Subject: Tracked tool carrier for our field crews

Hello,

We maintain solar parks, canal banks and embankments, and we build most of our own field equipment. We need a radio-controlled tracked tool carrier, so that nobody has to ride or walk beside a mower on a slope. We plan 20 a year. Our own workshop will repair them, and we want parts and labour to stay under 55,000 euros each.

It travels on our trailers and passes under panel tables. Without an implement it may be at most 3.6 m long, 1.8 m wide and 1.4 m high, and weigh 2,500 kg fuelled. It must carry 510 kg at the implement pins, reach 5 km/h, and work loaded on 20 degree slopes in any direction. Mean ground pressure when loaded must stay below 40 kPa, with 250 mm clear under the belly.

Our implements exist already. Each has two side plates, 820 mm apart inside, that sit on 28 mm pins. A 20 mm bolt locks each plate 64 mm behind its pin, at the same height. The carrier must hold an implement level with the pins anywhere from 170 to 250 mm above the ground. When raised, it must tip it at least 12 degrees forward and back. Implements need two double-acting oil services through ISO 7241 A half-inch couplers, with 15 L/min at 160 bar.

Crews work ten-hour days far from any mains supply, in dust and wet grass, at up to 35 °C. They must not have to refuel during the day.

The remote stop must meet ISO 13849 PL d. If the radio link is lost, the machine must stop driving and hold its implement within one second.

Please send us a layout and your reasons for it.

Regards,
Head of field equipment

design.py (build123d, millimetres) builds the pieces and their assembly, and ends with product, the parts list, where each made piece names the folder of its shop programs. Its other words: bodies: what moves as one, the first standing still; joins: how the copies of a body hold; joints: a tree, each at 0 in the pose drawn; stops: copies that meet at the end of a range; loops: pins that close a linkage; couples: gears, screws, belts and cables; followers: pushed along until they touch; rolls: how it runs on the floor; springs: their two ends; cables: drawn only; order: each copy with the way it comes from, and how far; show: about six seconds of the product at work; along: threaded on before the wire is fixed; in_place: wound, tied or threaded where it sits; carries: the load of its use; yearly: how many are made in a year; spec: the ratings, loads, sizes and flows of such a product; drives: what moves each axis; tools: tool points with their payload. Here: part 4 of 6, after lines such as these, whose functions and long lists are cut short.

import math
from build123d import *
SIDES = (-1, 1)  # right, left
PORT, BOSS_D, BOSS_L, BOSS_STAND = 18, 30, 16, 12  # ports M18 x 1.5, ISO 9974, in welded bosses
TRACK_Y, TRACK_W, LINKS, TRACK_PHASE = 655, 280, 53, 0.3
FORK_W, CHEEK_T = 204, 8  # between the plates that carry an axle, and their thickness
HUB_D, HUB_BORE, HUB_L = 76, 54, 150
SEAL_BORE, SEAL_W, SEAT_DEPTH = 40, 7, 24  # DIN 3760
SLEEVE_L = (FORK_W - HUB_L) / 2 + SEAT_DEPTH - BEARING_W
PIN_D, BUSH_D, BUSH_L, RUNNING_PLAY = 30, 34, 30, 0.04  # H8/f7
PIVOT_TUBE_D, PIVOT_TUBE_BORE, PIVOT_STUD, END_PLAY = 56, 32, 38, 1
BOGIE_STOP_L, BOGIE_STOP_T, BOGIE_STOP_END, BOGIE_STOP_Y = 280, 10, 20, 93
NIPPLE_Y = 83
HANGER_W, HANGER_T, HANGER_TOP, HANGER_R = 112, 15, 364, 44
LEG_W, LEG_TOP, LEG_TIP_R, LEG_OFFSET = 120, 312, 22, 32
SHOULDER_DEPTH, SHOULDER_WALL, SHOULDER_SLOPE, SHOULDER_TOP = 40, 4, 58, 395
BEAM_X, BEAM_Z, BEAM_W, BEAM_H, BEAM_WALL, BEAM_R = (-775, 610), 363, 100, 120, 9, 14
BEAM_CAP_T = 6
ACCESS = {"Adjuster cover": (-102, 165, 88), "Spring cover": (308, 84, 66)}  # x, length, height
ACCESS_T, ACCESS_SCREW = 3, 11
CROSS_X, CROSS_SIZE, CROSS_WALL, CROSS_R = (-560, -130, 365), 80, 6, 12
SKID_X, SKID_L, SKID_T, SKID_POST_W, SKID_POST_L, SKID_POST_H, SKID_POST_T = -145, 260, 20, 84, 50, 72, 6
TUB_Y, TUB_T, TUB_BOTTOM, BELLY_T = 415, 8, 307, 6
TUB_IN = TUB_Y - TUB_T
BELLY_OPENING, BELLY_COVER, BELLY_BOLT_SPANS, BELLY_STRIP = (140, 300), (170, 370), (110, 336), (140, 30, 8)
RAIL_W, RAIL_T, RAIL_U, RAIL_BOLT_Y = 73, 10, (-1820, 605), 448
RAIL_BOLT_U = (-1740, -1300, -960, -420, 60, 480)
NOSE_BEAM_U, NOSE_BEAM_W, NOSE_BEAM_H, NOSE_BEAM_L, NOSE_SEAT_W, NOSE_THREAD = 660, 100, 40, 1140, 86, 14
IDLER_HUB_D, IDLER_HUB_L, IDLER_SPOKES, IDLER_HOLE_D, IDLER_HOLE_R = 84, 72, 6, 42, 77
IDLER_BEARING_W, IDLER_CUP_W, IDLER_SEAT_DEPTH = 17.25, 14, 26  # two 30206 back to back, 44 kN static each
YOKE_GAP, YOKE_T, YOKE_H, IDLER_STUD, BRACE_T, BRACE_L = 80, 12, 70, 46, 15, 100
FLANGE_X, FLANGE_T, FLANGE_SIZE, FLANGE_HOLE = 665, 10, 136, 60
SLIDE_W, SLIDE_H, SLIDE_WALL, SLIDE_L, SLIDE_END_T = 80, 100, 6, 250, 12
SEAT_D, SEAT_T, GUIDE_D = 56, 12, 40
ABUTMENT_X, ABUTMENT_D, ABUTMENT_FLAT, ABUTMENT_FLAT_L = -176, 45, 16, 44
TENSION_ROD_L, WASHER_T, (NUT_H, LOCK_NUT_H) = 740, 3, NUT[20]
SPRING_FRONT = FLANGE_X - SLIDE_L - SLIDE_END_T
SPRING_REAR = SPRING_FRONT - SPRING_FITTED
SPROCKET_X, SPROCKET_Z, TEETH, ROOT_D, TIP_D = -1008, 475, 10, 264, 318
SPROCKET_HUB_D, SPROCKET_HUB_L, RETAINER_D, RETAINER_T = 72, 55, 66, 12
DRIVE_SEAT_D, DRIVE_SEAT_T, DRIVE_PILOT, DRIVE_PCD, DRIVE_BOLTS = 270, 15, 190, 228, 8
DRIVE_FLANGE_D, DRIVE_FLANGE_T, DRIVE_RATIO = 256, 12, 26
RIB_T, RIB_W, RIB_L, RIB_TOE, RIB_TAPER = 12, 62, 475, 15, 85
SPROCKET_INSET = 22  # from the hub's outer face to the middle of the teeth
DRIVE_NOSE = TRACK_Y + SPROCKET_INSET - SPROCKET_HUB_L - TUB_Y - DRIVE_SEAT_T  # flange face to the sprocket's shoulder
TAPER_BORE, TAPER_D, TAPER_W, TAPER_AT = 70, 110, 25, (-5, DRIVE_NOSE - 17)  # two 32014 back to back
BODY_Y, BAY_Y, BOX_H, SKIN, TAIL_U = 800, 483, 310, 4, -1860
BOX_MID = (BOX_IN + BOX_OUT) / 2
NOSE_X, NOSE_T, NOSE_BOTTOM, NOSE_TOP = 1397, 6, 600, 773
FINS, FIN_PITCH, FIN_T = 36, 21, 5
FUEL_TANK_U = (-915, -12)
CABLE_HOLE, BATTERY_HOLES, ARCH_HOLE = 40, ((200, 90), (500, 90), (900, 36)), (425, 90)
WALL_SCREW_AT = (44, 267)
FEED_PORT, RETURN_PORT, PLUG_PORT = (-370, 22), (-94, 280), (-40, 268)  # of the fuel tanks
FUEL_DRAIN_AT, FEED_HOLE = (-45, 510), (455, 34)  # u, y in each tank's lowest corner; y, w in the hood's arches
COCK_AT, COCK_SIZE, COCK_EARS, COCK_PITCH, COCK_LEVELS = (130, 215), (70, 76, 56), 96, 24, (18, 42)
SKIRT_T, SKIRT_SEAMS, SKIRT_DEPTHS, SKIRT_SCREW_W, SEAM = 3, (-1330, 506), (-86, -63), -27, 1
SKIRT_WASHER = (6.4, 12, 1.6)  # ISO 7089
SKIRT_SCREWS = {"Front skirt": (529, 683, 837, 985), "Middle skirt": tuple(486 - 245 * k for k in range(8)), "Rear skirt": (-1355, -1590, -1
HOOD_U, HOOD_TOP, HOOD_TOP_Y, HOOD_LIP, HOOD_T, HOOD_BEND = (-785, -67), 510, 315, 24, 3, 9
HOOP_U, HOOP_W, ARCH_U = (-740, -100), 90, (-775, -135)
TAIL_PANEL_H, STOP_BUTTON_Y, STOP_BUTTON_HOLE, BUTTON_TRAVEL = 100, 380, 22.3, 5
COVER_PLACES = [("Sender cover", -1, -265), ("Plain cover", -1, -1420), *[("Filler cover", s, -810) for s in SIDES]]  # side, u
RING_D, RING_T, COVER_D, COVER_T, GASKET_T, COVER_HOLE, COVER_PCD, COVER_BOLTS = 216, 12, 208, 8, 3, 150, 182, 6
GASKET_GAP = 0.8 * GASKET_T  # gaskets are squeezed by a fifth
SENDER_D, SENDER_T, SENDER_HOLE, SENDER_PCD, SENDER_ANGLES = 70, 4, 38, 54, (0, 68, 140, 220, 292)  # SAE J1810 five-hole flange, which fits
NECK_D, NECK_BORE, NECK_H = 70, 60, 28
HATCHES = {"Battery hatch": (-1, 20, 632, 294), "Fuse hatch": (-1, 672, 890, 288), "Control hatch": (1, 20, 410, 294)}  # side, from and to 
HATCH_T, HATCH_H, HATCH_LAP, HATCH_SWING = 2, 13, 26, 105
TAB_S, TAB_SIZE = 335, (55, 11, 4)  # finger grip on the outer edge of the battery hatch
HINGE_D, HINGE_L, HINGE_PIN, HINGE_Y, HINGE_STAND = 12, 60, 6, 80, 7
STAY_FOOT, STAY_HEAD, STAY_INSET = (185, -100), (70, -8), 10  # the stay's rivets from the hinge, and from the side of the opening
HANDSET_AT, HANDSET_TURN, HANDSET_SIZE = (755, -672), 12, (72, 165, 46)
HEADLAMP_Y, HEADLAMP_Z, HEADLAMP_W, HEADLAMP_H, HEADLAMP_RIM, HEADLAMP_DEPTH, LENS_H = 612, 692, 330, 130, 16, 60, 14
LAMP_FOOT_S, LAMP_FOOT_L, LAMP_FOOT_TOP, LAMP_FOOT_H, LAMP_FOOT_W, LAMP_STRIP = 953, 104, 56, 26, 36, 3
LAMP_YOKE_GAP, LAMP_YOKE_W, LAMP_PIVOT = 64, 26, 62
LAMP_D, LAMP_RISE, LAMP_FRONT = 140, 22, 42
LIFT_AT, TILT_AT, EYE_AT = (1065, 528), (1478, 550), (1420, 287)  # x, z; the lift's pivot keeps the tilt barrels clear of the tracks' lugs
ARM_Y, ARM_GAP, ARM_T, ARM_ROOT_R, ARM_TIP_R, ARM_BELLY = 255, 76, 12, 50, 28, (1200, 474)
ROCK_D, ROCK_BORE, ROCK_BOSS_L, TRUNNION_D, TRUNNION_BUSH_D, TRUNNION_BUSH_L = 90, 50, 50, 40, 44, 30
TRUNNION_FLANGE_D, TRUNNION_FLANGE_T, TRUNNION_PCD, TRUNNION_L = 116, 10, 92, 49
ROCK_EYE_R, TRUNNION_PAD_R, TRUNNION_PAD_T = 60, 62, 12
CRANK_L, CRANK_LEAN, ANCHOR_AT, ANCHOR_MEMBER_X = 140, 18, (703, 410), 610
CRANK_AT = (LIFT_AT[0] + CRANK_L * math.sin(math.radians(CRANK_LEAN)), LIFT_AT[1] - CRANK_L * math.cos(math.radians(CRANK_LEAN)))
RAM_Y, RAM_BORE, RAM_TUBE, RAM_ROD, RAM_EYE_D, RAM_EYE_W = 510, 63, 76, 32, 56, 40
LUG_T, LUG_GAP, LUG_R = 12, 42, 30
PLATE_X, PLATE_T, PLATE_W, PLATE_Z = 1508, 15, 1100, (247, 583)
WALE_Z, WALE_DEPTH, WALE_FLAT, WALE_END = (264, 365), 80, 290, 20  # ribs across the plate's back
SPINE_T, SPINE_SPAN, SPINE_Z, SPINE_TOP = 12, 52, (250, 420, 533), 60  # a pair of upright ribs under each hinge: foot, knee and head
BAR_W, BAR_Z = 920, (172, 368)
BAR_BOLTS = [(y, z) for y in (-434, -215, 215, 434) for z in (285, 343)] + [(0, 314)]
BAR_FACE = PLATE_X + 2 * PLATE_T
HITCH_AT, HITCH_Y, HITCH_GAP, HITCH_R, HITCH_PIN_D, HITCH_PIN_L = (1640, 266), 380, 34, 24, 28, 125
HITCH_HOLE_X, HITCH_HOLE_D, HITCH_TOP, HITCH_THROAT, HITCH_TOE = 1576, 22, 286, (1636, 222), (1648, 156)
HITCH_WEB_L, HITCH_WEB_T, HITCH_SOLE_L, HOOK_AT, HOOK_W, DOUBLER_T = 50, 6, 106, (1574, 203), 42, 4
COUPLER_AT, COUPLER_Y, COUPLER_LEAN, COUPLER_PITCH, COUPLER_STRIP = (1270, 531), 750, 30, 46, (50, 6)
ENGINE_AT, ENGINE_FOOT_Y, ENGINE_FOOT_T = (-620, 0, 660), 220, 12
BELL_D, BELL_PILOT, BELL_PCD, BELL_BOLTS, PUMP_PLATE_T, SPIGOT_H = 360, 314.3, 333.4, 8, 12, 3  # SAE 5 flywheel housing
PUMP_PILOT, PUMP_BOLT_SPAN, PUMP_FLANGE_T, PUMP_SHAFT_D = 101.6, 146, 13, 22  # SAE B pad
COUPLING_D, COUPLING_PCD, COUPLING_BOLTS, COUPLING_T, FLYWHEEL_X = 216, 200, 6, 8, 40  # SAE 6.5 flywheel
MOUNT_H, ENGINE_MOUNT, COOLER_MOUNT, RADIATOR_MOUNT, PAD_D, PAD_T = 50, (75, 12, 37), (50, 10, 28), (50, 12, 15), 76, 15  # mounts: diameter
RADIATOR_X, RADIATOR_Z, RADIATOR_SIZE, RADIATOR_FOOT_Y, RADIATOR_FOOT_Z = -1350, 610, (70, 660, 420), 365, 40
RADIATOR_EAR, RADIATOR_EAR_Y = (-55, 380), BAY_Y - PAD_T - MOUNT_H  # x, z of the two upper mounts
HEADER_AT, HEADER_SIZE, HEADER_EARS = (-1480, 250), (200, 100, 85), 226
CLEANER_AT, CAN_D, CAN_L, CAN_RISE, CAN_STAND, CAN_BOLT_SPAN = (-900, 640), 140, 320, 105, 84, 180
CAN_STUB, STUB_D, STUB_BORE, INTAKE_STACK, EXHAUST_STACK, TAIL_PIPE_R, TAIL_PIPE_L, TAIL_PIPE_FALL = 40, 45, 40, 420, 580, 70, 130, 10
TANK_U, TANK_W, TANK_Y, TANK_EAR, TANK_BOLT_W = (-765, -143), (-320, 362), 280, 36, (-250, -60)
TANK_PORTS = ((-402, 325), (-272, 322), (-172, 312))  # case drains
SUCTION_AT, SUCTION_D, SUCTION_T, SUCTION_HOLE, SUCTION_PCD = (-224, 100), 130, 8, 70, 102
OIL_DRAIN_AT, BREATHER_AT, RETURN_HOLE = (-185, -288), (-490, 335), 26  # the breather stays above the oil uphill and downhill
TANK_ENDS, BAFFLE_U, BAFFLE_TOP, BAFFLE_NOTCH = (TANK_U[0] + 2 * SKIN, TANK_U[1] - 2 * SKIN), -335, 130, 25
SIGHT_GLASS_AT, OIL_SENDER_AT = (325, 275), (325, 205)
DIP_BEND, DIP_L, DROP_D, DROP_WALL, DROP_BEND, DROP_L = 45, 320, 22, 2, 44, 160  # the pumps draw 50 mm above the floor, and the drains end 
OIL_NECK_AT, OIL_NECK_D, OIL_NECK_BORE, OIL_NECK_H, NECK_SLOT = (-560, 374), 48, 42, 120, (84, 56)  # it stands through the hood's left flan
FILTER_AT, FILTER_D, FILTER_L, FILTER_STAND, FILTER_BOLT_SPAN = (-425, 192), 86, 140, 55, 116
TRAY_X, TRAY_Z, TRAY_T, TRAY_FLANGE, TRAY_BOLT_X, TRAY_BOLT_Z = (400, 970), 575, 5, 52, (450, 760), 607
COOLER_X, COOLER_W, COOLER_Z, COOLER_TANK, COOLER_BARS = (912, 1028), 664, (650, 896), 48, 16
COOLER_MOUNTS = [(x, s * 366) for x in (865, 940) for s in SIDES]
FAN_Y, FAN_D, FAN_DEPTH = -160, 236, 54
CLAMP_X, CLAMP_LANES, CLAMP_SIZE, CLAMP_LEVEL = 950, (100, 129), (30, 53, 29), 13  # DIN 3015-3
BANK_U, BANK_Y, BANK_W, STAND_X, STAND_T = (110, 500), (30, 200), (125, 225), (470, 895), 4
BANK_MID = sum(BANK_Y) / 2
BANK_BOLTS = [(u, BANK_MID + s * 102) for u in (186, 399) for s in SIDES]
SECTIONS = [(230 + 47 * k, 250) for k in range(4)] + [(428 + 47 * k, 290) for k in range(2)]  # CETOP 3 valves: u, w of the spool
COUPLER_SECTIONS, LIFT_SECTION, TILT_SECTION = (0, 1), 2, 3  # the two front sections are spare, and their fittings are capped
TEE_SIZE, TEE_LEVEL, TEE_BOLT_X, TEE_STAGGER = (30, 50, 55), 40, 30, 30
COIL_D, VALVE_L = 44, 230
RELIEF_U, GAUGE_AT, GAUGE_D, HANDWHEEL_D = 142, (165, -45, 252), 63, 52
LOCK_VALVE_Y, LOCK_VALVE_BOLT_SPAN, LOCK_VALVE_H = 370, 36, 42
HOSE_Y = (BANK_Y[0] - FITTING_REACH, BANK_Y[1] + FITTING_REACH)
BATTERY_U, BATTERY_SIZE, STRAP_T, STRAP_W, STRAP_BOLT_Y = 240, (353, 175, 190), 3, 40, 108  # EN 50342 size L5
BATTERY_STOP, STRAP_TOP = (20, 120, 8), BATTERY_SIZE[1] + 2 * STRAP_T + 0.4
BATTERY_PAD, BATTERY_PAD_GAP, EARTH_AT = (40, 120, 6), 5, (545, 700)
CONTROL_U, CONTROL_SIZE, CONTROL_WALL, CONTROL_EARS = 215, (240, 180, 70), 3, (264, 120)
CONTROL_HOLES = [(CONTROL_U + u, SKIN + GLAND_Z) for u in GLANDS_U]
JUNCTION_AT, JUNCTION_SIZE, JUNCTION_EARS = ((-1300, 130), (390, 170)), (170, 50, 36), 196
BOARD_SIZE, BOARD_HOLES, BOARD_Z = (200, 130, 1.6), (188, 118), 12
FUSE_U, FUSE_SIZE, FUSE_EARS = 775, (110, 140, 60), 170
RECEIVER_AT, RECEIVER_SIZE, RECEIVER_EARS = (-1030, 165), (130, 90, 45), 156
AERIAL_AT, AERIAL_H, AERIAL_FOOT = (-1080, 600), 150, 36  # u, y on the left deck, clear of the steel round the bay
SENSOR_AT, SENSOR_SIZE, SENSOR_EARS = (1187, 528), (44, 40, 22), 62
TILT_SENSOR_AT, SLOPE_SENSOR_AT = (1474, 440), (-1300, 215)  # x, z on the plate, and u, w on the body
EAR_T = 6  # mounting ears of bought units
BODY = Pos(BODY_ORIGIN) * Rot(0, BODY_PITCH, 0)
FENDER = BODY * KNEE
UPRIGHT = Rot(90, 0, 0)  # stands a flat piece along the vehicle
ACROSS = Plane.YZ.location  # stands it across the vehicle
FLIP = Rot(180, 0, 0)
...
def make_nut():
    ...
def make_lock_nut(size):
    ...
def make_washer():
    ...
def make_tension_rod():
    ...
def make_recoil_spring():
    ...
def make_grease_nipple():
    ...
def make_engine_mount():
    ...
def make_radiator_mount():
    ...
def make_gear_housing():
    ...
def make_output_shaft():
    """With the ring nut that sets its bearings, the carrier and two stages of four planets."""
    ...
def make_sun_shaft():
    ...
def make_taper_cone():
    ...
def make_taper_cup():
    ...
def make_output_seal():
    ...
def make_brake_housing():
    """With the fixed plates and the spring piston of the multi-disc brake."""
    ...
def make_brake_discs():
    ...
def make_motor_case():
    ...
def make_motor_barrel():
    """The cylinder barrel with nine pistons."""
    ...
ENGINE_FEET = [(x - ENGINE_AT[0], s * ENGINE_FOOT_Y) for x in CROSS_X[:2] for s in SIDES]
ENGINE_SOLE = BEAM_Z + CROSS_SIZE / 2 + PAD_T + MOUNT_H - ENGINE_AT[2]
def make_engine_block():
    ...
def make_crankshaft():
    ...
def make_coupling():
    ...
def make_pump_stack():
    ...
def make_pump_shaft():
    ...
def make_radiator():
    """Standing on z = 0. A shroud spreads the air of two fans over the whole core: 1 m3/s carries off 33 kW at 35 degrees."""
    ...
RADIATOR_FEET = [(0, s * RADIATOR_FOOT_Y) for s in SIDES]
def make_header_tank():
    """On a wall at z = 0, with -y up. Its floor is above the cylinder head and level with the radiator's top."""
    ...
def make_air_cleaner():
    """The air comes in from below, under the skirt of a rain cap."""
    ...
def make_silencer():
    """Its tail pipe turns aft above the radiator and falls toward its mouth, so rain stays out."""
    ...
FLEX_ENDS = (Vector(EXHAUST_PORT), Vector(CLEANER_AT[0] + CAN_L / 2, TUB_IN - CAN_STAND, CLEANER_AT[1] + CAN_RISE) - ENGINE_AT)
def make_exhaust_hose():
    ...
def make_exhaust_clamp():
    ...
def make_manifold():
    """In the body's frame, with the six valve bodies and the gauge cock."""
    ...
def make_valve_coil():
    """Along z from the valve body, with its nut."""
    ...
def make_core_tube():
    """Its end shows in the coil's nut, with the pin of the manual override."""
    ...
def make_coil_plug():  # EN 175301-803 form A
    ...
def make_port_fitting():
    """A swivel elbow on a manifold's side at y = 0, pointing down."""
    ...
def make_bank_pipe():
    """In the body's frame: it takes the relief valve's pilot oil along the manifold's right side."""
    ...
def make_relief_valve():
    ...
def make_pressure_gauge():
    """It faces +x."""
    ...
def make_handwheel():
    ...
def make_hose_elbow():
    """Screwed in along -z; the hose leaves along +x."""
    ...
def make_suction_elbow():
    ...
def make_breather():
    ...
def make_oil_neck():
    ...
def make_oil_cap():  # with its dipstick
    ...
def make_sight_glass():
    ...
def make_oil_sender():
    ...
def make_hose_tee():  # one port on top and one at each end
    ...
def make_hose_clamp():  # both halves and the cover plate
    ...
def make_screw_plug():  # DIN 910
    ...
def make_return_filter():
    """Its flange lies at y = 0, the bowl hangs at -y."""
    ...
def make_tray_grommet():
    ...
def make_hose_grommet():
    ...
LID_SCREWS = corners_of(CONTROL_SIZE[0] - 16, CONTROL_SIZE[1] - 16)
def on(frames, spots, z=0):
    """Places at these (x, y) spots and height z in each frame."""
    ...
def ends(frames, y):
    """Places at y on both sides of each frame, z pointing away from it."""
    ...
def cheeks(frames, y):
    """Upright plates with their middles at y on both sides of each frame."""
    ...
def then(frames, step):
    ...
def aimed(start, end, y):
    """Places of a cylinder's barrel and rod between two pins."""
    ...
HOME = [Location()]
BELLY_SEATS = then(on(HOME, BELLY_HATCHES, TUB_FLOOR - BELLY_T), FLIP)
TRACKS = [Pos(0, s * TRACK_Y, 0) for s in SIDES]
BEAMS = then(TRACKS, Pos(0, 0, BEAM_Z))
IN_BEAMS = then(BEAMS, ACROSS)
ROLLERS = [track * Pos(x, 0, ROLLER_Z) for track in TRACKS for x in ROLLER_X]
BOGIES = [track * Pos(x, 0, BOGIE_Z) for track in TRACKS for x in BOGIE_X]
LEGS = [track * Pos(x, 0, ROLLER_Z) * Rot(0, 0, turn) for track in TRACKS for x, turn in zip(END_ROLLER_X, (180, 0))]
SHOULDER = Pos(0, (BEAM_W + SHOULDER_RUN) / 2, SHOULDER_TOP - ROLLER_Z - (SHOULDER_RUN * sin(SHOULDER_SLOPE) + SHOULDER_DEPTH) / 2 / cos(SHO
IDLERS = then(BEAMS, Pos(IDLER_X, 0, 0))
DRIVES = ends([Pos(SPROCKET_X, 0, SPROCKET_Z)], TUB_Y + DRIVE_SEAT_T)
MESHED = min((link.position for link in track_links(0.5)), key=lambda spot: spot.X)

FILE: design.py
OUTPUTS = [drive * Rot(0, 0, -s * math.degrees(math.atan2(MESHED.Y - SPROCKET_Z, MESHED.X - SPROCKET_X))) for drive, s in zip(DRIVES, SIDES)]
TAPERS = [drive * seat for drive in DRIVES for seat in (Pos(0, 0, TAPER_AT[0]), Pos(0, 0, TAPER_AT[1]) * FLIP)]
CROSSWISE = Rot(0, 0, 90)
ENGINE = Pos(ENGINE_AT)
BELL = ENGINE * ACROSS * FLIP  # z points aft from the flywheel housing's face
RADIATOR = Pos(RADIATOR_X, 0, RADIATOR_Z)
RADIATOR_MOUNTS = on([RADIATOR], RADIATOR_FEET, RADIATOR_FOOT_Z - MOUNT_H) + [RADIATOR * at(RADIATOR_EAR, s * (BAY_Y - PAD_T)) * outward(-s) for s in SIDES]
HEADER, FUEL_COCK = (BODY * at(spot, -BAY_Y) * outward(1) for spot in (HEADER_AT, COCK_AT))
CLEANER, SILENCER = at(CLEANER_AT, -TUB_IN), at(CLEANER_AT, TUB_IN) * Rot(0, 0, 180)
COVERS = [BODY * Pos(u, side * BOX_MID, BOX_H) for _, side, u in COVER_PLACES]
COVER_TOP = RING_T + GASKET_GAP + COVER_T
SKIRT_SEATS = ends([BODY * Pos(u, 0, SKIRT_SCREW_W) for row in SKIRT_SCREWS.values() for u in row], BODY_Y + SKIRT_T)
SENDER = COVERS[0] * Pos(0, 0, COVER_TOP + GASKET_GAP)
HATCH_ROOTS = [FENDER * Pos(start - HINGE_STAND, side * BOX_MID, HINGE_STAND) for side, start, _, _ in HATCHES.values()]
HATCH_EDGES = [FENDER * Pos(end, side * BOX_MID, 0) for side, _, end, _ in HATCHES.values()]
HINGES = on(HATCH_ROOTS, [(0, s * HINGE_Y) for s in SIDES])
STAY_PLANES = [root * Pos(0, HATCH_LAP + STAY_INSET - width / 2, 0) for root, (*_, width) in zip(HATCH_ROOTS, HATCHES.values())]
STAY_TUBES, STAY_RODS = (then(STAY_PLANES, end) for end in aimed(STAY_FOOT, STAY_HEAD, 0))
HANDSET = FENDER * Pos(*HANDSET_AT, HATCH_H) * Rot(0, 0, HANDSET_TURN)
HEADLAMPS = [ACROSS * Pos(s * HEADLAMP_Y, HEADLAMP_Z, NOSE_X + NOSE_T) * Rot(0, 0, 90 - 90 * s) for s in SIDES]
LAMP_FEET = [FENDER * Pos(LAMP_FOOT_S, s * BOX_MID, 0) for s in SIDES]
LAMPS = [Pos(point(foot, z=LAMP_FOOT_H + LAMP_PIVOT)) for foot in LAMP_FEET]
LAMP_FACES = then(LAMPS, Pos(LAMP_FRONT - 8, 0, LAMP_RISE) * ACROSS)
COUPLERS = [Pos(0, s * COUPLER_Y, 0) * COUPLER_FACE * Pos(x, 0, 0) for s in SIDES for x in centred(COUPLER_PITCH)]
COILS = ends([BODY * Pos(u, BANK_MID, w) for u, w in SECTIONS], 38)
PLUGS = [BODY * Pos(u, BANK_MID + s * 66, w + COIL_D / 2) * Rot(0, 0, 90 + 90 * s) for u, w in SECTIONS for s in SIDES]
FITTINGS = [BODY * Pos(u, y, BANK_W[1] - 22) * Rot(0, 0, turn) for u, _ in SECTIONS for y, turn in zip(BANK_Y, (0, 180))]
LOCK_VALVES = [BODY * Pos(NOSE_BEAM_U, s * LOCK_VALVE_Y, 0) for s in SIDES]
FILTER = BODY * at(FILTER_AT, TANK_Y - PAD_T - GASKET_GAP)
SUCTION = BODY * at(SUCTION_AT, TANK_Y - RING_T) * UPRIGHT
OIL_PORTS = [BODY * at(port, TANK_Y - BOSS_STAND) * UPRIGHT for port in (*TANK_PORTS, OIL_DRAIN_AT)] + [BODY * Pos(*BREATHER_AT, TANK_W[1] + BOSS_STAND)]
OIL_PORTS += [BODY * Pos(TANK_ENDS[0] - SKIN / 2 - BOSS_STAND, y, w) * Rot(0, -90, 0) for y, w in (SIGHT_GLASS_AT, OIL_SENDER_AT)]
OIL_NECK = BODY * Pos(*OIL_NECK_AT, TANK_W[1])
FEEDS, RETURNS, (_, SPARE_PORT) = ([BODY * at(port, s * (BAY_Y - BOSS_STAND)) * outward(-s) for s in SIDES] for port in (FEED_PORT, RETURN_PORT, PLUG_PORT))
FUEL_PORTS = [*FEEDS, *RETURNS, SPARE_PORT]
FUEL_DRAINS = [BODY * Pos(FUEL_DRAIN_AT[0], s * FUEL_DRAIN_AT[1], -BOSS_STAND) * FLIP for s in SIDES]
TEES = on(HOME, TEE_SPOTS, TRAY_Z)
FAN = Pos(COOLER_X[0] + 2, FAN_Y, sum(COOLER_Z) / 2) * ACROSS * FLIP
DRIVE_U = point(BODY.inverse(), SPROCKET_X, 0, SPROCKET_Z).X
EARTH = BODY * Pos(EARTH_AT[0], -EARTH_AT[1], SKIN)
JUNCTIONS = [BODY * at(spot, BAY_Y) * UPRIGHT for spot in JUNCTION_AT]
BATTERY = BODY * Pos(BATTERY_U, -BOX_MID, SKIN)
CONTROL = BODY * Pos(CONTROL_U, BOX_MID, SKIN)
FUSES = BODY * Pos(FUSE_U, -BOX_MID, SKIN) * CROSSWISE
RECEIVER = BODY * at(RECEIVER_AT, BAY_Y) * UPRIGHT
STOP_BUTTON = BODY * Pos(TAIL_U, STOP_BUTTON_Y, TAIL_PANEL_H / 2) * Rot(0, -90, 0)
SENSOR = at(SENSOR_AT, ARM_Y - HINGE_GRIP / 2) * UPRIGHT
TILT_SENSOR = at(TILT_SENSOR_AT, SPINE_Y[2] - SPINE_T / 2) * UPRIGHT * CROSSWISE
SLOPE_SENSOR = BODY * at(SLOPE_SENSOR_AT, BAY_Y) * UPRIGHT
TILT_RAMS = [aimed(LIFT_AT, EYE_AT, s * RAM_Y) for s in SIDES]
LIFT_RAM = aimed(ANCHOR_AT, CRANK_AT, 0)
RAM_PLANES = [Pos(0, s * RAM_Y, 0) for s in SIDES]
RAM_PINS = then([at(ANCHOR_AT), *[at(LIFT_AT, s * RAM_Y) * Rot(0, 0, 90 + 90 * s) for s in SIDES], at(CRANK_AT), *[at(EYE_AT, s * RAM_Y) * Rot(0, 0, 90 + 90 * s) for s in SIDES]],
                UPRIGHT * Pos(0, 0, RAM_GRIP / 2))
HINGE_PINS = [at(TILT_AT, s * ARM_Y - HINGE_GRIP / 2) * UPRIGHT for s in SIDES]
HITCHES = [at(HITCH_AT, s * HITCH_Y) for s in SIDES]
SOLE_SLOPE = math.degrees(math.atan2(BAR_Z[0] - HITCH_TOE[1], HITCH_TOE[0] - BAR_FACE))

AT = {
    # frame
    "Tub wall": cheeks(HOME, TUB_Y - TUB_T / 2),
    "Belly plate": HOME,
    "Belly cover": on(BELLY_SEATS, CENTRE, SKIN / 2),
    "Belly strip": on(BELLY_SEATS, ring_of(BELLY_BOLT_SPANS[1], 2, 90), -BELLY_T - BELLY_STRIP[2] / 2),
    "Belly bolt": on(BELLY_SEATS, corners_of(*BELLY_BOLT_SPANS), SKIN),
    "Engine member": [Pos(x, 0, BEAM_Z) * CROSSWISE for x in CROSS_X[:2]],
    "Cross member": [Pos(CROSS_X[2], 0, BEAM_Z) * CROSSWISE],
    "Anchor member": [Pos(ANCHOR_MEMBER_X, 0, BEAM_Z) * CROSSWISE],
    "Radiator member": [RADIATOR * Pos(0, 0, RADIATOR_FOOT_Z - MOUNT_H - PAD_T - CROSS_SIZE / 2) * CROSSWISE],
    "Mount pad": on([ENGINE], ENGINE_FEET, ENGINE_SOLE - MOUNT_H - PAD_T / 2) + on(RADIATOR_MOUNTS, CENTRE, -PAD_T / 2),
    "Nose beam": [BODY * Pos(NOSE_BEAM_U, 0, -NOSE_BEAM_H / 2) * CROSSWISE],
    "Top rail": [BODY * Pos(0, 0, -RAIL_T / 2) * turn for turn in (FLIP, Location())],
    "Drive seat": then(DRIVES, Pos(0, 0, -DRIVE_SEAT_T / 2)),
    "Drive rib": [BODY * Pos(u, 0, 0) * Rot(0, 0, 90 - 90 * s) * ACROSS for s in SIDES for u in centred(DRIVE_SEAT_D + RIB_T, DRIVE_U)],
    "Trunnion pad": cheeks(HOME, TUB_IN - TRUNNION_PAD_T / 2),
    "Nose lug": cheeks(RAM_PLANES, (LUG_GAP + LUG_T) / 2),
    "Anchor lug": cheeks(HOME, (LUG_GAP + LUG_T) / 2),
    "Track beam": [beam * Pos(BEAM_MID, 0, 0) * turn for beam, turn in zip(BEAMS, (Location(), FLIP))],
    "Beam cap": on(IN_BEAMS, CENTRE, BEAM_X[0] - BEAM_CAP_T / 2),
    "Abutment": then(BEAMS, Pos(ABUTMENT_X, 0, 0)),
    "Bogie hanger": cheeks(BOGIES, (BEAM_W + HANGER_T) / 2),
    "Pivot tube": [bogie * Rot(0, 0, 180 * (bogie.position.Y > 0)) * UPRIGHT for bogie in BOGIES],
    "Leg shoulder": [leg * Pos(-LEG_OFFSET, 0, 0) * Rot(0, 0, turn) * SHOULDER * ACROSS * Rot(0, 0, -SHOULDER_SLOPE) for leg in LEGS for turn in (180, 0)],
    "Roller leg": cheeks(LEGS, (FORK_W + CHEEK_T) / 2),
    "Skid post": then(BEAMS, Pos(SKID_X, 0, BEAM_H / 2)),
    "Track skid": then(BEAMS, Pos(SKID_X, 0, BEAM_H / 2 + SKID_POST_H) * UPRIGHT),
    # running gear
    "Rubber track": then(TRACKS, UPRIGHT),
    "Roller hub": then(ROLLERS, UPRIGHT),
    "Roller dish": ends(ROLLERS, 0),
    "Roller axle": then(ROLLERS, UPRIGHT),
    "Bearing inner ring": ends(ROLLERS, HUB_L / 2 - SEAT_DEPTH),
    "Bearing outer ring": ends(ROLLERS, HUB_L / 2 - SEAT_DEPTH),
    "Hub seal": ends(ROLLERS, HUB_L / 2 - SEAL_W) + ends(IDLERS, IDLER_HUB_L / 2 - SEAL_W),
    "Roller sleeve": ends(ROLLERS, FORK_W / 2 - SLEEVE_L),
    "Axle bolt": ends(ROLLERS, FORK_W / 2 + CHEEK_T),
    "Bogie plate": cheeks(BOGIES, (FORK_W + CHEEK_T) / 2),
    "Bogie shaft": then(BOGIES, UPRIGHT),
    "Bogie bush": ends(BOGIES, (FORK_W - END_PLAY) / 2 - BUSH_L),
    "Bogie stop": [bogie * Pos(0, -math.copysign(BOGIE_STOP_Y, bogie.position.Y), 0) * UPRIGHT for bogie in BOGIES],
    "Bogie washer": ends(BOGIES, FORK_W / 2 + CHEEK_T),
    "Bogie nut": ends(BOGIES, FORK_W / 2 + CHEEK_T + WASHER_T),
    "Grease nipple": [bogie * Pos(0, math.copysign(NIPPLE_Y, bogie.position.Y), PIVOT_TUBE_D / 2) for bogie in BOGIES],
    "Idler": then(IDLERS, UPRIGHT),
    "Idler axle": then(IDLERS, UPRIGHT),
    "Idler shim": ends(IDLERS, IDLER_COLLAR),
    "Idler cone": ends(IDLERS, IDLER_SHOULDER),
    "Idler cup": ends(IDLERS, IDLER_SHOULDER),
    "Idler sleeve": ends(IDLERS, IDLER_SHOULDER + IDLER_BEARING_W),
    "Idler washer": ends(IDLERS, YOKE_GAP / 2 + YOKE_T),
    "Idler nut": ends(IDLERS, YOKE_GAP / 2 + YOKE_T + WASHER_T),
    "Fork arm": cheeks(IDLERS, (YOKE_GAP + YOKE_T) / 2),
    "Fork brace": [beam * turn * Pos(FLANGE_X + FLANGE_T, YOKE_GAP / 2 + YOKE_T + BRACE_T / 2, 0) for beam in BEAMS for turn in (FLIP, Location())],
    "Fork flange": on(IN_BEAMS, CENTRE, FLANGE_X + FLANGE_T / 2),
    "Fork slide": then(BEAMS, Pos(FLANGE_X - SLIDE_L / 2, 0, 0)),
    "Slide end": on(IN_BEAMS, CENTRE, SPRING_FRONT + SLIDE_END_T / 2),
    "Recoil spring": on(IN_BEAMS, CENTRE, SPRING_REAR),
    "Spring guide": on(IN_BEAMS, CENTRE, SPRING_REAR),
    "Spring seat": [beam * Pos(0, 0, x) for beam in IN_BEAMS for x in (SPRING_REAR - SEAT_T / 2, SPRING_FRONT + SLIDE_END_T + SEAT_T / 2)],
    "Tension rod": on(IN_BEAMS, CENTRE, SPRING_FRONT + SLIDE_END_T + SEAT_T + LOCK_NUT_H + 4),
    "Preload nut": on(IN_BEAMS, CENTRE, SPRING_FRONT + SLIDE_END_T + SEAT_T),
    "Adjuster nut": [beam * Pos(0, 0, x) for beam in IN_BEAMS for x in (SPRING_REAR - SEAT_T - NUT_H, SPRING_REAR - SEAT_T - 2 * NUT_H, ABUTMENT_X + ABUTMENT_FLAT)],
    **{name: ends([Pos(x, 0, BEAM_Z)], TRACK_Y + (BEAM_W + ACCESS_T) / 2) for name, (x, _, _) in ACCESS.items()},
    "Access screw": [place for name, (x, _, _) in ACCESS.items() for place in on(ends([Pos(x, 0, BEAM_Z)], TRACK_Y + BEAM_W / 2), access_screws(name), ACCESS_T)],
    # travel drives
    **{name: DRIVES for name in ("Gear housing", "Sun shaft", "Brake housing", "Brake discs", "Motor case", "Motor barrel")},
    "Output shaft": OUTPUTS,
    "Taper cone": TAPERS,
    "Taper cup": TAPERS,
    "Output seal": on(DRIVES, CENTRE, TAPER_AT[1] + 2),
    "Drive bolt": on(DRIVES, ring_of(DRIVE_PCD, DRIVE_BOLTS), DRIVE_FLANGE_T),
    "Sprocket hub": on(OUTPUTS, CENTRE, DRIVE_NOSE + SPROCKET_HUB_L / 2),
    "Sprocket": on(OUTPUTS, CENTRE, DRIVE_NOSE + SPROCKET_HUB_L - SPROCKET_INSET),
    "Sprocket retainer": on(OUTPUTS, CENTRE, DRIVE_NOSE + SPROCKET_HUB_L + RETAINER_T / 2),
    "Sprocket bolt": on(OUTPUTS, CENTRE, DRIVE_NOSE + SPROCKET_HUB_L + RETAINER_T),
    # power unit
    **{name: [ENGINE] for name in ("Engine block", "Crankshaft", "Coupling", "Pump stack", "Pump shaft", "Exhaust hose")},
    "Engine mount": on([ENGINE], ENGINE_FEET, ENGINE_SOLE - MOUNT_H),
    "Exhaust clamp": [ENGINE * Pos(mouth) * Pos(s * CAN_STUB / 2, 0, 0) for mouth, s in zip(FLEX_ENDS, SIDES)],
    "Engine bolt": on([ENGINE], ENGINE_FEET, ENGINE_SOLE + ENGINE_FOOT_T),
    "Coupling bolt": on([BELL], ring_of(COUPLING_PCD, COUPLING_BOLTS), COUPLING_T - FLYWHEEL_X),
    "Pump plate": [BELL * Pos(0, 0, (PUMP_PLATE_T - SPIGOT_H) / 2) * FLIP],
    "Bell bolt": on([BELL], BELL_CIRCLE, PUMP_PLATE_T),
    "Pump bolt": on([BELL], ring_of(PUMP_BOLT_SPAN, 2), PUMP_PLATE_T + PUMP_FLANGE_T),
    "Radiator": [RADIATOR],
    "Radiator mount": RADIATOR_MOUNTS,
    "Radiator bolt": on(RADIATOR_MOUNTS, CENTRE, MOUNT_H + EAR_T),
    "Header tank": [HEADER],
    "Header bolt": on([HEADER], ring_of(HEADER_EARS, 2), EAR_T),
    "Air cleaner": [CLEANER],
    "Silencer": [SILENCER],
    "Canister bolt": on(then([CLEANER, SILENCER], outward(1)), ring_of(CAN_BOLT_SPAN, 2), EAR_T),
    # hydraulics
    "Tank back": [BODY * Pos(0, TUB_IN - SKIN / 2, 0) * UPRIGHT],
    "Tank shell": [BODY],
    **{name: [BODY * Pos(u, 0, 0) * ACROSS] for name, u in zip(("Tank rear end", "Tank end", "Tank baffle"), (*TANK_ENDS, BAFFLE_U))},
    "Tank bolt": on([BODY * UPRIGHT], TANK_BOLTS, SKIN - TUB_IN),
    "Port boss": OIL_PORTS + FUEL_PORTS + FUEL_DRAINS,
    "Tank elbow": [port * Rot(0, 0, turn) for port, turn in zip(OIL_PORTS, (-45, -90, -90))],
    "Screw plug": [OIL_PORTS[3], SPARE_PORT, *FUEL_DRAINS],
    "Breather": [OIL_PORTS[4]],
    "Sight glass": [OIL_PORTS[5]],
    "Oil sender": [OIL_PORTS[6]],
    "Oil neck": [OIL_NECK],
    "Oil cap": on([OIL_NECK], CENTRE, OIL_NECK_H),
    "Drop pipe": [BODY * at(port, TANK_Y + SKIN) for port in TANK_PORTS],
    "Dip elbow": [BODY * at(SUCTION_AT, TANK_Y + SKIN)],
    "Dip pipe": [BODY * at(SUCTION_AT, TANK_Y + SKIN + DIP_BEND) * Pos(0, 0, -DIP_BEND)],
    "Suction ring": on([SUCTION], CENTRE, -RING_T / 2),
    "Suction gasket": on([SUCTION], CENTRE, GASKET_GAP / 2),
    "Suction cover": on([SUCTION], CENTRE, GASKET_GAP + SUCTION_T / 2),
    "Suction bolt": on([SUCTION], SUCTION_CIRCLE, GASKET_GAP + SUCTION_T),
    "Suction elbow": [SUCTION * Pos(0, 0, GASKET_GAP + SUCTION_T) * Rot(0, 0, -90)],
    "Filter pad": on([FILTER * UPRIGHT], CENTRE, -GASKET_GAP - PAD_T / 2),
    "Filter gasket": on([FILTER * UPRIGHT], CENTRE, -GASKET_GAP / 2),
    "Return filter": [FILTER],
    "Filter bolt": on([FILTER * UPRIGHT], ring_of(FILTER_BOLT_SPAN, 2), EAR_T),
    "Tray": HOME,
    "Tray bolt": [Pos(x, s * (TUB_IN - TRAY_T), TRAY_BOLT_Z) * outward(-s) for s in SIDES for x in TRAY_BOLT_X],
    "Tray grommet": on(HOME, TRAY_HOLES, TRAY_Z - TRAY_T / 2),
    "Hose clamp": on(HOME, CLAMPS, TRAY_Z),
    "Clamp bolt": on(HOME, CLAMPS, TRAY_Z + CLAMP_SIZE[2]),
    "Valve stand": HOME,
    "Hose grommet": [BODY * Pos(u, y, BANK_W[0] - STAND_T / 2) for u, _ in SECTIONS[:TILT_SECTION + 1] for y in HOSE_Y],
    "Feed grommet": on([BODY * Pos(ARCH_U[1], 0, 0) * ACROSS], FEED_HOLES),
    "Hose tee": TEES,
    "Tee bolt": on(TEES, [(TEE_BOLT_X, 0)], EAR_T),
    "Manifold": [BODY],
    "Bank pipe": [BODY],
    "Valve coil": COILS,
    "Core tube": on(COILS, CENTRE, VALVE_L / 2 - 38),
    "Coil plug": PLUGS,
    "Port fitting": FITTINGS,
    "Relief valve": [BODY * Pos(RELIEF_U, BANK_Y[0] + 28, BANK_W[1] - 22)],
    "Pressure gauge": [BODY * Pos(GAUGE_AT) * Rot(0, 0, -10)],
    "Handwheel": [BODY * Pos(GAUGE_AT) * Pos(0, -22, -68) * UPRIGHT],
    "Bank bolt": on([BODY], BANK_BOLTS, BANK_W[0] + EAR_T),
    "Oil cooler": HOME,
    "Cooler fan": [FAN],
    "Cooler mount": on(HOME, COOLER_MOUNTS, TRAY_Z),
    "Cooler bolt": on(HOME, COOLER_MOUNTS, TRAY_Z + MOUNT_H + ENGINE_FOOT_T),
    "Lock valve": LOCK_VALVES,
    "Lock valve bolt": on(LOCK_VALVES, ring_of(LOCK_VALVE_BOLT_SPAN, 2), LOCK_VALVE_H),
    "Coupler bracket": [Pos(0, s * COUPLER_Y, 0) for s in SIDES],
    "Quick coupler": COUPLERS,
    "Dust cap": [coupler * Rot(0, 0, math.copysign(90, coupler.position.Y)) for coupler in COUPLERS],
    "Coupler elbow": [coupler * Pos(0, 0, -14) * Rot(0, 0, -math.copysign(90, coupler.position.Y)) * FLIP for coupler in COUPLERS],
    # lift and plate
    "Rock tube": [at(LIFT_AT) * UPRIGHT],
    "Rock boss": ends([at(LIFT_AT)], ROCK_END),

    "Trunnion bush": ends([at(LIFT_AT)], ROCK_END - TRUNNION_BUSH_L),
    "Trunnion": ends([at(LIFT_AT)], TUB_Y),
    "Trunnion bolt": on(ends([at(LIFT_AT)], TUB_Y), ring_of(TRUNNION_PCD, 2), TRUNNION_FLANGE_T),
    "Lift arm": cheeks([Pos(0, s * ARM_Y, 0) for s in SIDES], (ARM_GAP + ARM_T) / 2),
    "Lift crank": cheeks(HOME, (LUG_GAP + LUG_T) / 2),
    "Lift sensor": [SENSOR],
    "Tilt sensor": [TILT_SENSOR],
    "Sensor bolt": on([SENSOR, TILT_SENSOR], ring_of(SENSOR_EARS, 2), EAR_T),
    "Slope sensor": [SLOPE_SENSOR],
    "Slope sensor bolt": on([SLOPE_SENSOR], ring_of(SENSOR_EARS, 2), EAR_T),
    "Lift barrel": LIFT_RAM[:1],
    "Lift rod": LIFT_RAM[1:],
    "Tilt barrel": [barrel for barrel, _ in TILT_RAMS],
    "Tilt rod": [rod for _, rod in TILT_RAMS],
    "Cylinder pin": RAM_PINS,
    "Hinge pin": HINGE_PINS,
    "Hitch pin": ends([at(HITCH_AT)], HITCH_Y - HITCH_GAP / 2 - CHEEK_T - DOUBLER_T),
    "Hitch doubler": cheeks(HITCHES, HITCH_GAP / 2 + CHEEK_T + DOUBLER_T / 2),
    "Split pin": [place for pins, grip in ((RAM_PINS, RAM_GRIP), (HINGE_PINS, HINGE_GRIP)) for place in on(pins, CENTRE, split_pin_at(grip))],
    "Implement plate": on([ACROSS], CENTRE, PLATE_X + PLATE_T / 2),
    "Plate wale": [Pos(0, 0, z) for z in WALE_Z],
    "Plate spine": [Pos(0, y, 0) * UPRIGHT for y in SPINE_Y],
    "Plate boss": [at(TILT_AT, s * ARM_Y) * UPRIGHT for s in SIDES],
    "Plate bush": ends([at(TILT_AT, s * ARM_Y) for s in SIDES], ARM_GAP / 2 - END_PLAY - BUSH_L),
    "Plate lug": cheeks(RAM_PLANES, (LUG_GAP + LUG_T) / 2),
    "Adapter bar": on([ACROSS], CENTRE, BAR_FACE - PLATE_T / 2),
    "Bar bolt": on([ACROSS], BAR_BOLTS, BAR_FACE),
    "Hitch cheek": cheeks(HOME, HITCH_Y + (HITCH_GAP + CHEEK_T) / 2),
    "Hitch hook": cheeks(HOME, HITCH_Y - (HITCH_GAP + CHEEK_T) / 2),
    "Hitch web": [Pos(HITCH_AT[0] - 34, s * HITCH_Y, HITCH_TOP - HITCH_WEB_L / 2) * ACROSS for s in SIDES],
    "Hitch sole": [at(HITCH_TOE, s * HITCH_Y) * Rot(0, SOLE_SLOPE, 0) * Pos(-HITCH_SOLE_L / 2, 0, HITCH_WEB_T / 2) for s in SIDES],
    # body
    "Box floor": [BODY * Pos(0, 0, SKIN / 2) * turn for turn in (FLIP, Location())],
    "Outer wall": cheeks([BODY], BODY_Y - SKIN / 2),
    "Right inner wall": cheeks([BODY], BAY_Y + SKIN / 2)[:1],
    "Left inner wall": cheeks([BODY], BAY_Y + SKIN / 2)[1:],
    "Box bulkhead": [BODY * Pos(u, s * BOX_MID, 0) * ACROSS for s in SIDES for u in (TAIL_U + SKIN, *FUEL_TANK_U)],
    "Right deck": [BODY * Pos(0, -BOX_MID, 0)],
    "Left deck": [BODY * Pos(0, BOX_MID, 0)],
    "Front plate": on([ACROSS], CENTRE, NOSE_X + NOSE_T / 2),
    "Grille fin": [Pos(NOSE_X + NOSE_T, (k - (FINS - 1) / 2) * FIN_PITCH, 0) * UPRIGHT for k in range(FINS)],
    "Tail panel": on([BODY * ACROSS], CENTRE, TAIL_U + SKIN / 2),
    "Hood arch": [BODY * Pos(u, 0, 0) * ACROSS for u in ARCH_U],
    "Hood hoop": [BODY * Pos(u, 0, 0) for u in HOOP_U],
    "Body bolt": on([BODY], [(u, s * RAIL_BOLT_Y) for s in SIDES for u in RAIL_BOLT_U], SKIN),
    "Hood": [BODY],
    "Hood screw": [BODY * Pos(u, 0, 0) * screw * Pos(0, 0, HOOD_T) for u in HOOP_U for screw in hood_screws()],
    "Wall screw": [BODY * at(WALL_SCREW_AT, BAY_Y) * UPRIGHT],
    **{name: cheeks([BODY], BODY_Y + SKIRT_T / 2) for name in SKIRT_SCREWS},
    "Skirt washer": SKIRT_SEATS,
    "Skirt screw": on(SKIRT_SEATS, CENTRE, SKIRT_WASHER[2]),
    "Cover ring": on(COVERS, CENTRE, RING_T / 2),
    "Cover gasket": on(COVERS, CENTRE, RING_T + GASKET_GAP / 2),
    **{name: [cover * Pos(0, 0, COVER_TOP - COVER_T / 2) for cover, place in zip(COVERS, COVER_PLACES) if place[0] == name] for name, _, _ in COVER_PLACES},
    "Cover bolt": on(COVERS, COVER_CIRCLE, COVER_TOP),
    "Sender gasket": on([SENDER], CENTRE, -GASKET_GAP / 2),
    "Level sender": [SENDER],
    "Sender washer": on([SENDER], SENDER_CIRCLE, SENDER_T),
    "Sender screw": on([SENDER], SENDER_CIRCLE, SENDER_T + 1),
    "Filler neck": on(COVERS[2:], CENTRE, COVER_TOP),
    "Filler cap": on(COVERS[2:], CENTRE, COVER_TOP + NECK_H),
    "Fuel elbow": [port * Rot(0, 0, turn) for port, turn in zip(RETURNS, (0, -90))],
    "Fuel banjo": FEEDS,
    "Banjo bolt": FEEDS,
    "Fuel cock": [FUEL_COCK],
    "Fuel cock bolt": on([FUEL_COCK], ring_of(COCK_EARS, 2), EAR_T),
    **{name: [FENDER * Pos((start + end) / 2, side * BOX_MID, 0)] for name, (side, start, end, _) in HATCHES.items()},
    "Hinge fixed half": HINGES,
    "Hinge moving half": HINGES,
    **{name: HATCH_EDGES for name in ("Toggle latch", "Latch lever", "Latch bail", "Latch keeper")},
    "Stay bracket": STAY_PLANES,
    "Stay lug": STAY_PLANES,
    "Stay tube": STAY_TUBES,
    "Stay rod": STAY_RODS,
    "Hatch tab": [FENDER * Pos(TAB_S, -BOX_MID - (HATCHES["Battery hatch"][3] + TAB_SIZE[2]) / 2, HATCH_H - TAB_SIZE[1] / 2) * UPRIGHT],
    # lamps and electrics
    "Headlamp housing": HEADLAMPS,
    "Headlamp lens": HEADLAMPS,
    "Headlamp screw": on(HEADLAMPS, HEADLAMP_SCREWS, 3),
    "Lamp foot": LAMP_FEET,
    "Lamp yoke": on(LAMP_FEET, CENTRE, LAMP_FOOT_H),
    "Yoke bolt": on(LAMP_FEET, CENTRE, LAMP_FOOT_H + LAMP_STRIP),
    "Work lamp": LAMPS,
    "Lamp reflector": LAMP_FACES,
    "Lamp glass": LAMP_FACES,
    "Lamp screw": ends(LAMPS, LAMP_YOKE_GAP / 2 + LAMP_STRIP),
    "Grommet": [BODY * at(hole, s * (BAY_Y + SKIN / 2)) * outward(-s) for s, row in zip(SIDES, (BATTERY_HOLES, CONTROL_HOLES)) for hole in row]
    + on([BODY * Pos(u, 0, 0) * Rot(0, 0, turn) * ACROSS for u, turn in zip(ARCH_U, (180, 0))], ARCH_HOLES),
    "Battery stop": on([BATTERY], ring_of(BATTERY_SIZE[0] + BATTERY_STOP[0] + 0.4, 2), BATTERY_STOP[2] / 2),
    "Battery": [BATTERY],
    "Battery pad": on([BATTERY], CENTRE, BATTERY_SIZE[2] + BATTERY_PAD_GAP - BATTERY_PAD[2] / 2),
    "Battery strap": [BATTERY],
    "Earth lug": [EARTH],
    "Earth bolt": on([EARTH], CENTRE, 3),
    "Strap bolt": on([BATTERY], [(0, s * STRAP_BOLT_Y) for s in SIDES], STRAP_T),
    "Fuse box": [FUSES],
    "Fuse box bolt": on([FUSES], ring_of(FUSE_EARS, 2), EAR_T),
    "Control box": [CONTROL],
    "Control box bolt": on([CONTROL], corners_of(*CONTROL_EARS), EAR_T),
    "Control board": on([CONTROL], CENTRE, BOARD_Z),
    "Board screw": on([CONTROL], BOARD_SCREWS, BOARD_Z + BOARD_SIZE[2]),
    "Control lid": on([CONTROL], CENTRE, CONTROL_SIZE[2] + CONTROL_WALL / 2),
    "Lid screw": on([CONTROL], LID_SCREWS, CONTROL_SIZE[2] + CONTROL_WALL),
    "Receiver": [RECEIVER],
    "Receiver bolt": on([RECEIVER], ring_of(RECEIVER_EARS, 2), EAR_T),
    "Aerial": on([BODY], [AERIAL_AT], BOX_H),
    "Junction box": JUNCTIONS,
    "Junction bolt": on(JUNCTIONS, ring_of(JUNCTION_EARS, 2), EAR_T),
    **{name: [STOP_BUTTON] for name in ("Stop button body", "Stop button head", "Stop button contacts", "Stop button nut")},
    "Handset base": [HANDSET],
    "Handset top": [HANDSET],
    "Handset keys": on([HANDSET], CENTRE, HANDSET_SIZE[2]),
}

# Thin walls carry no thread. For each nut: its bolt
NUTS = {
    "Skirt nut": ("Skirt screw", SKIRT_WASHER[2] + SKIRT_T + SKIN), "Yoke nut": ("Yoke bolt", 2 * LAMP_STRIP), "Clamp nut": ("Clamp bolt", CLAMP_SIZE[2] + TRAY_T),
    "Tray nut": ("Tray bolt", TRAY_T + TUB_T), "Tank nut": ("Tank bolt", SKIN + TUB_T), "Canister nut": ("Canister bolt", EAR_T + TUB_T),
    "Cooler nut": ("Cooler mount", TRAY_T), "Coupler nut": ("Quick coupler", COUPLER_STRIP[1]), "Hood nut": ("Hood screw", HOOD_T + SKIN),
    "Bank nut": ("Bank bolt", EAR_T + STAND_T), "Strap nut": ("Strap bolt", STRAP_T + SKIN), "Earth nut": ("Earth bolt", 3 + SKIN),
    "Tee nut": ("Tee bolt", EAR_T + TRAY_T), "Aerial nut": ("Aerial", SKIN), "Wall nut": ("Wall screw", SKIN),
    **{f"{name} nut": (f"{name} bolt", EAR_T + SKIN) for name in ("Fuse box", "Control box", "Receiver", "Junction", "Header", "Fuel cock", "Slope sensor")},
}
AT |= {nut: then(AT[bolt], Pos(0, 0, -grip) * FLIP) for nut, (bolt, grip) in NUTS.items()}


def placed(name, piece):
    return [place * piece for place in AT[name]]


if __name__ == "__main__":
    assembly = Compound(children=[
        *placed("Tub wall", make_tub_wall()),  # Tub wall
        *placed("Belly plate", make_belly_plate()),  # Belly plate
        *placed("Belly cover", make_belly_cover()),  # Belly cover
        *placed("Belly strip", make_belly_strip()),  # Belly strip
        *placed("Belly bolt", make_bolt(8, 20)),  # Belly bolt
        *placed("Engine member", make_engine_member()),  # Engine member
        *placed("Cross member", make_cross_member()),  # Cross member
        *placed("Anchor member", make_anchor_member()),  # Anchor member
        *placed("Radiator member", make_radiator_member()),  # Radiator member
        *placed("Mount pad", make_mount_pad()),  # Mount pad
        *placed("Nose beam", make_nose_beam()),  # Nose beam
        *placed("Top rail", make_top_rail()),  # Top rail
        *placed("Drive seat", make_drive_seat()),  # Drive seat
        *placed("Drive rib", make_drive_rib()),  # Drive rib
        *placed("Trunnion pad", make_trunnion_pad()),  # Trunnion pad
        *placed("Nose lug", make_nose_lug()),  # Nose lug
        *placed("Anchor lug", make_anchor_lug()),  # Anchor lug
        *placed("Track beam", make_track_beam()),  # Track beam
        *placed("Beam cap", make_beam_cap()),  # Beam cap
        *placed("Abutment", make_abutment()),  # Abutment
        *placed("Bogie hanger", make_bogie_hanger()),  # Bogie hanger
        *placed("Pivot tube", make_pivot_tube()),  # Pivot tube
        *placed("Leg shoulder", make_leg_shoulder()),  # Leg shoulder
        *placed("Roller leg", make_roller_leg()),  # Roller leg
        *placed("Skid post", make_skid_post()),  # Skid post
        *placed("Track skid", make_track_skid()),  # Track skid
        *placed("Rubber track", make_rubber_track()),  # Rubber track
        *placed("Roller hub", make_roller_hub()),  # Roller hub
        *placed("Roller dish", make_roller_dish()),  # Roller dish
        *placed("Roller axle", make_roller_axle()),  # Roller axle
        *placed("Bearing inner ring", make_bearing_inner_ring()),  # Bearing inner ring
        *placed("Bearing outer ring", make_bearing_outer_ring()),  # Bearing outer ring
        *placed("Hub seal", make_hub_seal()),  # Hub seal
        *placed("Roller sleeve", make_roller_sleeve()),  # Roller sleeve
        *placed("Axle bolt", make_bolt(16, 30)),  # Axle bolt
        *placed("Bogie plate", make_bogie_plate()),  # Bogie plate
        *placed("Bogie shaft", make_bogie_shaft()),  # Bogie shaft
        *placed("Bogie bush", make_pivot_bush()),  # Bogie bush
        *placed("Bogie stop", make_bogie_stop()),  # Bogie stop
        *placed("Bogie washer", make_washer()),  # Bogie washer
        *placed("Bogie nut", make_lock_nut(20)),  # Bogie nut
        *placed("Grease nipple", make_grease_nipple()),  # Grease nipple
        *placed("Idler", make_idler()),  # Idler
        *placed("Idler axle", make_idler_axle()),  # Idler axle
        *placed("Idler shim", make_idler_shim()),  # Idler shim
        *placed("Idler cone", make_idler_cone()),  # Idler cone
        *placed("Idler cup", make_idler_cup()),  # Idler cup
        *placed("Idler sleeve", make_idler_sleeve()),  # Idler sleeve
        *placed("Idler washer", make_washer()),  # Idler washer
        *placed("Idler nut", make_lock_nut(20)),  # Idler nut
        *placed("Fork arm", make_fork_arm()),  # Fork arm
        *placed("Fork brace", make_fork_brace()),  # Fork brace
        *placed("Fork flange", make_fork_flange()),  # Fork flange
        *placed("Fork slide", make_fork_slide()),  # Fork slide
        *placed("Slide end", make_slide_end()),  # Slide end
        *placed("Recoil spring", make_recoil_spring()),  # Recoil spring
        *placed("Spring guide", make_spring_guide()),  # Spring guide
        *placed("Spring seat", make_spring_seat()),  # Spring seat
        *placed("Tension rod", make_tension_rod()),  # Tension rod
        *placed("Preload nut", make_lock_nut(20)),  # Preload nut
        *placed("Adjuster nut", make_nut()),  # Adjuster nut
        *placed("Adjuster cover", make_adjuster_cover()),  # Adjuster cover
        *placed("Spring cover", make_spring_cover()),  # Spring cover
        *placed("Access screw", make_bolt(6, 12)),  # Access screw
        *placed("Gear housing", make_gear_housing()),  # Gear housing
        *placed("Sun shaft", make_sun_shaft()),  # Sun shaft
        *placed("Brake housing", make_brake_housing()),  # Brake housing
        *placed("Brake discs", make_brake_discs()),  # Brake discs
        *placed("Motor case", make_motor_case()),  # Motor case
        *placed("Motor barrel", make_motor_barrel()),  # Motor barrel
        *placed("Output shaft", make_output_shaft()),  # Output shaft
        *placed("Taper cone", make_taper_cone()),  # Taper cone
        *placed("Taper cup", make_taper_cup()),  # Taper cup
        *placed("Output seal", make_output_seal()),  # Output seal
        *placed("Drive bolt", make_bolt(12, 25)),  # Drive bolt
        *placed("Sprocket hub", make_sprocket_hub()),  # Sprocket hub
        *placed("Sprocket", make_sprocket()),  # Sprocket
        *placed("Sprocket retainer", make_sprocket_retainer()),  # Sprocket retainer
        *placed("Sprocket bolt", make_bolt(16, 30)),  # Sprocket bolt
        *placed("Engine block", make_engine_block()),  # Engine block
        *placed("Crankshaft", make_crankshaft()),  # Crankshaft
        *placed("Coupling", make_coupling()),  # Coupling
        *placed("Pump stack", make_pump_stack()),  # Pump stack
        *placed("Pump shaft", make_pump_shaft()),  # Pump shaft
        *placed("Engine mount", make_engine_mount()),  # Engine mount
        *placed("Engine bolt", make_bolt(12, 25)),  # Engine bolt
        *placed("Coupling bolt", make_bolt(8, 20)),  # Coupling bolt
        *placed("Pump plate", make_pump_plate()),  # Pump plate
        *placed("Bell bolt", make_bolt(10, 25)),  # Bell bolt
        *placed("Pump bolt", make_bolt(12, 25)),  # Pump bolt
        *placed("Radiator", make_radiator()),  # Radiator
        *placed("Radiator mount", make_radiator_mount()),  # Radiator mount
        *placed("Radiator bolt", make_bolt(12, 20)),  # Radiator bolt
        *placed("Header tank", make_header_tank()),  # Header tank
        *placed("Header bolt", make_bolt(6, 16)),  # Header bolt
        *placed("Air cleaner", make_air_cleaner()),  # Air cleaner
        *placed("Silencer", make_silencer()),  # Silencer
        *placed("Exhaust hose", make_exhaust_hose()),  # Exhaust hose
        *placed("Exhaust clamp", make_exhaust_clamp()),  # Exhaust clamp
        *placed("Canister bolt", make_bolt(10, 30)),  # Canister bolt
        *placed("Tank back", make_tank_back()),  # Tank back
        *placed("Tank shell", make_tank_shell()),  # Tank shell
        *placed("Tank end", make_tank_end()),  # Tank end
        *placed("Tank rear end", make_tank_rear_end()),  # Tank rear end
        *placed("Tank baffle", make_tank_baffle()),  # Tank baffle
        *placed("Drop pipe", make_drop_pipe()),  # Drop pipe
        *placed("Dip elbow", make_dip_elbow()),  # Dip elbow
        *placed("Dip pipe", make_dip_pipe()),  # Dip pipe
        *placed("Tank bolt", make_bolt(10, 25)),  # Tank bolt
        *placed("Port boss", make_port_boss()),  # Port boss
        *placed("Tank elbow", make_hose_elbow()),  # Tank elbow
        *placed("Screw plug", make_screw_plug()),  # Screw plug
        *placed("Breather", make_breather()),  # Breather
        *placed("Sight glass", make_sight_glass()),  # Sight glass
        *placed("Oil sender", make_oil_sender()),  # Oil sender
        *placed("Oil neck", make_oil_neck()),  # Oil neck
        *placed("Oil cap", make_oil_cap()),  # Oil cap
        *placed("Suction ring", make_suction_ring()),  # Suction ring
        *placed("Suction gasket", make_suction_gasket()),  # Suction gasket
        *placed("Suction cover", make_suction_cover()),  # Suction cover
        *placed("Suction bolt", make_bolt(8, 20)),  # Suction bolt
        *placed("Suction elbow", make_suction_elbow()),  # Suction elbow
        *placed("Filter pad", make_filter_pad()),  # Filter pad
        *placed("Filter gasket", make_filter_gasket()),  # Filter gasket
        *placed("Return filter", make_return_filter()),  # Return filter
        *placed("Filter bolt", make_bolt(8, 20)),  # Filter bolt
        *placed("Tray", make_tray()),  # Tray
        *placed("Tray bolt", make_bolt(10, 30)),  # Tray bolt
        *placed("Tray grommet", make_tray_grommet()),  # Tray grommet
        *placed("Hose clamp", make_hose_clamp()),  # Hose clamp
        *placed("Clamp bolt", make_bolt(8, 45)),  # Clamp bolt
        *placed("Valve stand", make_valve_stand()),  # Valve stand
        *placed("Hose grommet", make_hose_grommet()),  # Hose grommet
        *placed("Feed grommet", make_hose_grommet()),  # Feed grommet
        *placed("Hose tee", make_hose_tee()),  # Hose tee
        *placed("Tee bolt", make_bolt(8, 25)),  # Tee bolt
        *placed("Manifold", make_manifold()),  # Manifold
        *placed("Valve coil", make_valve_coil()),  # Valve coil
        *placed("Core tube", make_core_tube()),  # Core tube
        *placed("Coil plug", make_coil_plug()),  # Coil plug
        *placed("Port fitting", make_port_fitting()),  # Port fitting
        *placed("Bank pipe", make_bank_pipe()),  # Bank pipe
        *placed("Relief valve", make_relief_valve()),  # Relief valve
        *placed("Pressure gauge", make_pressure_gauge()),  # Pressure gauge
        *placed("Handwheel", make_handwheel()),  # Handwheel
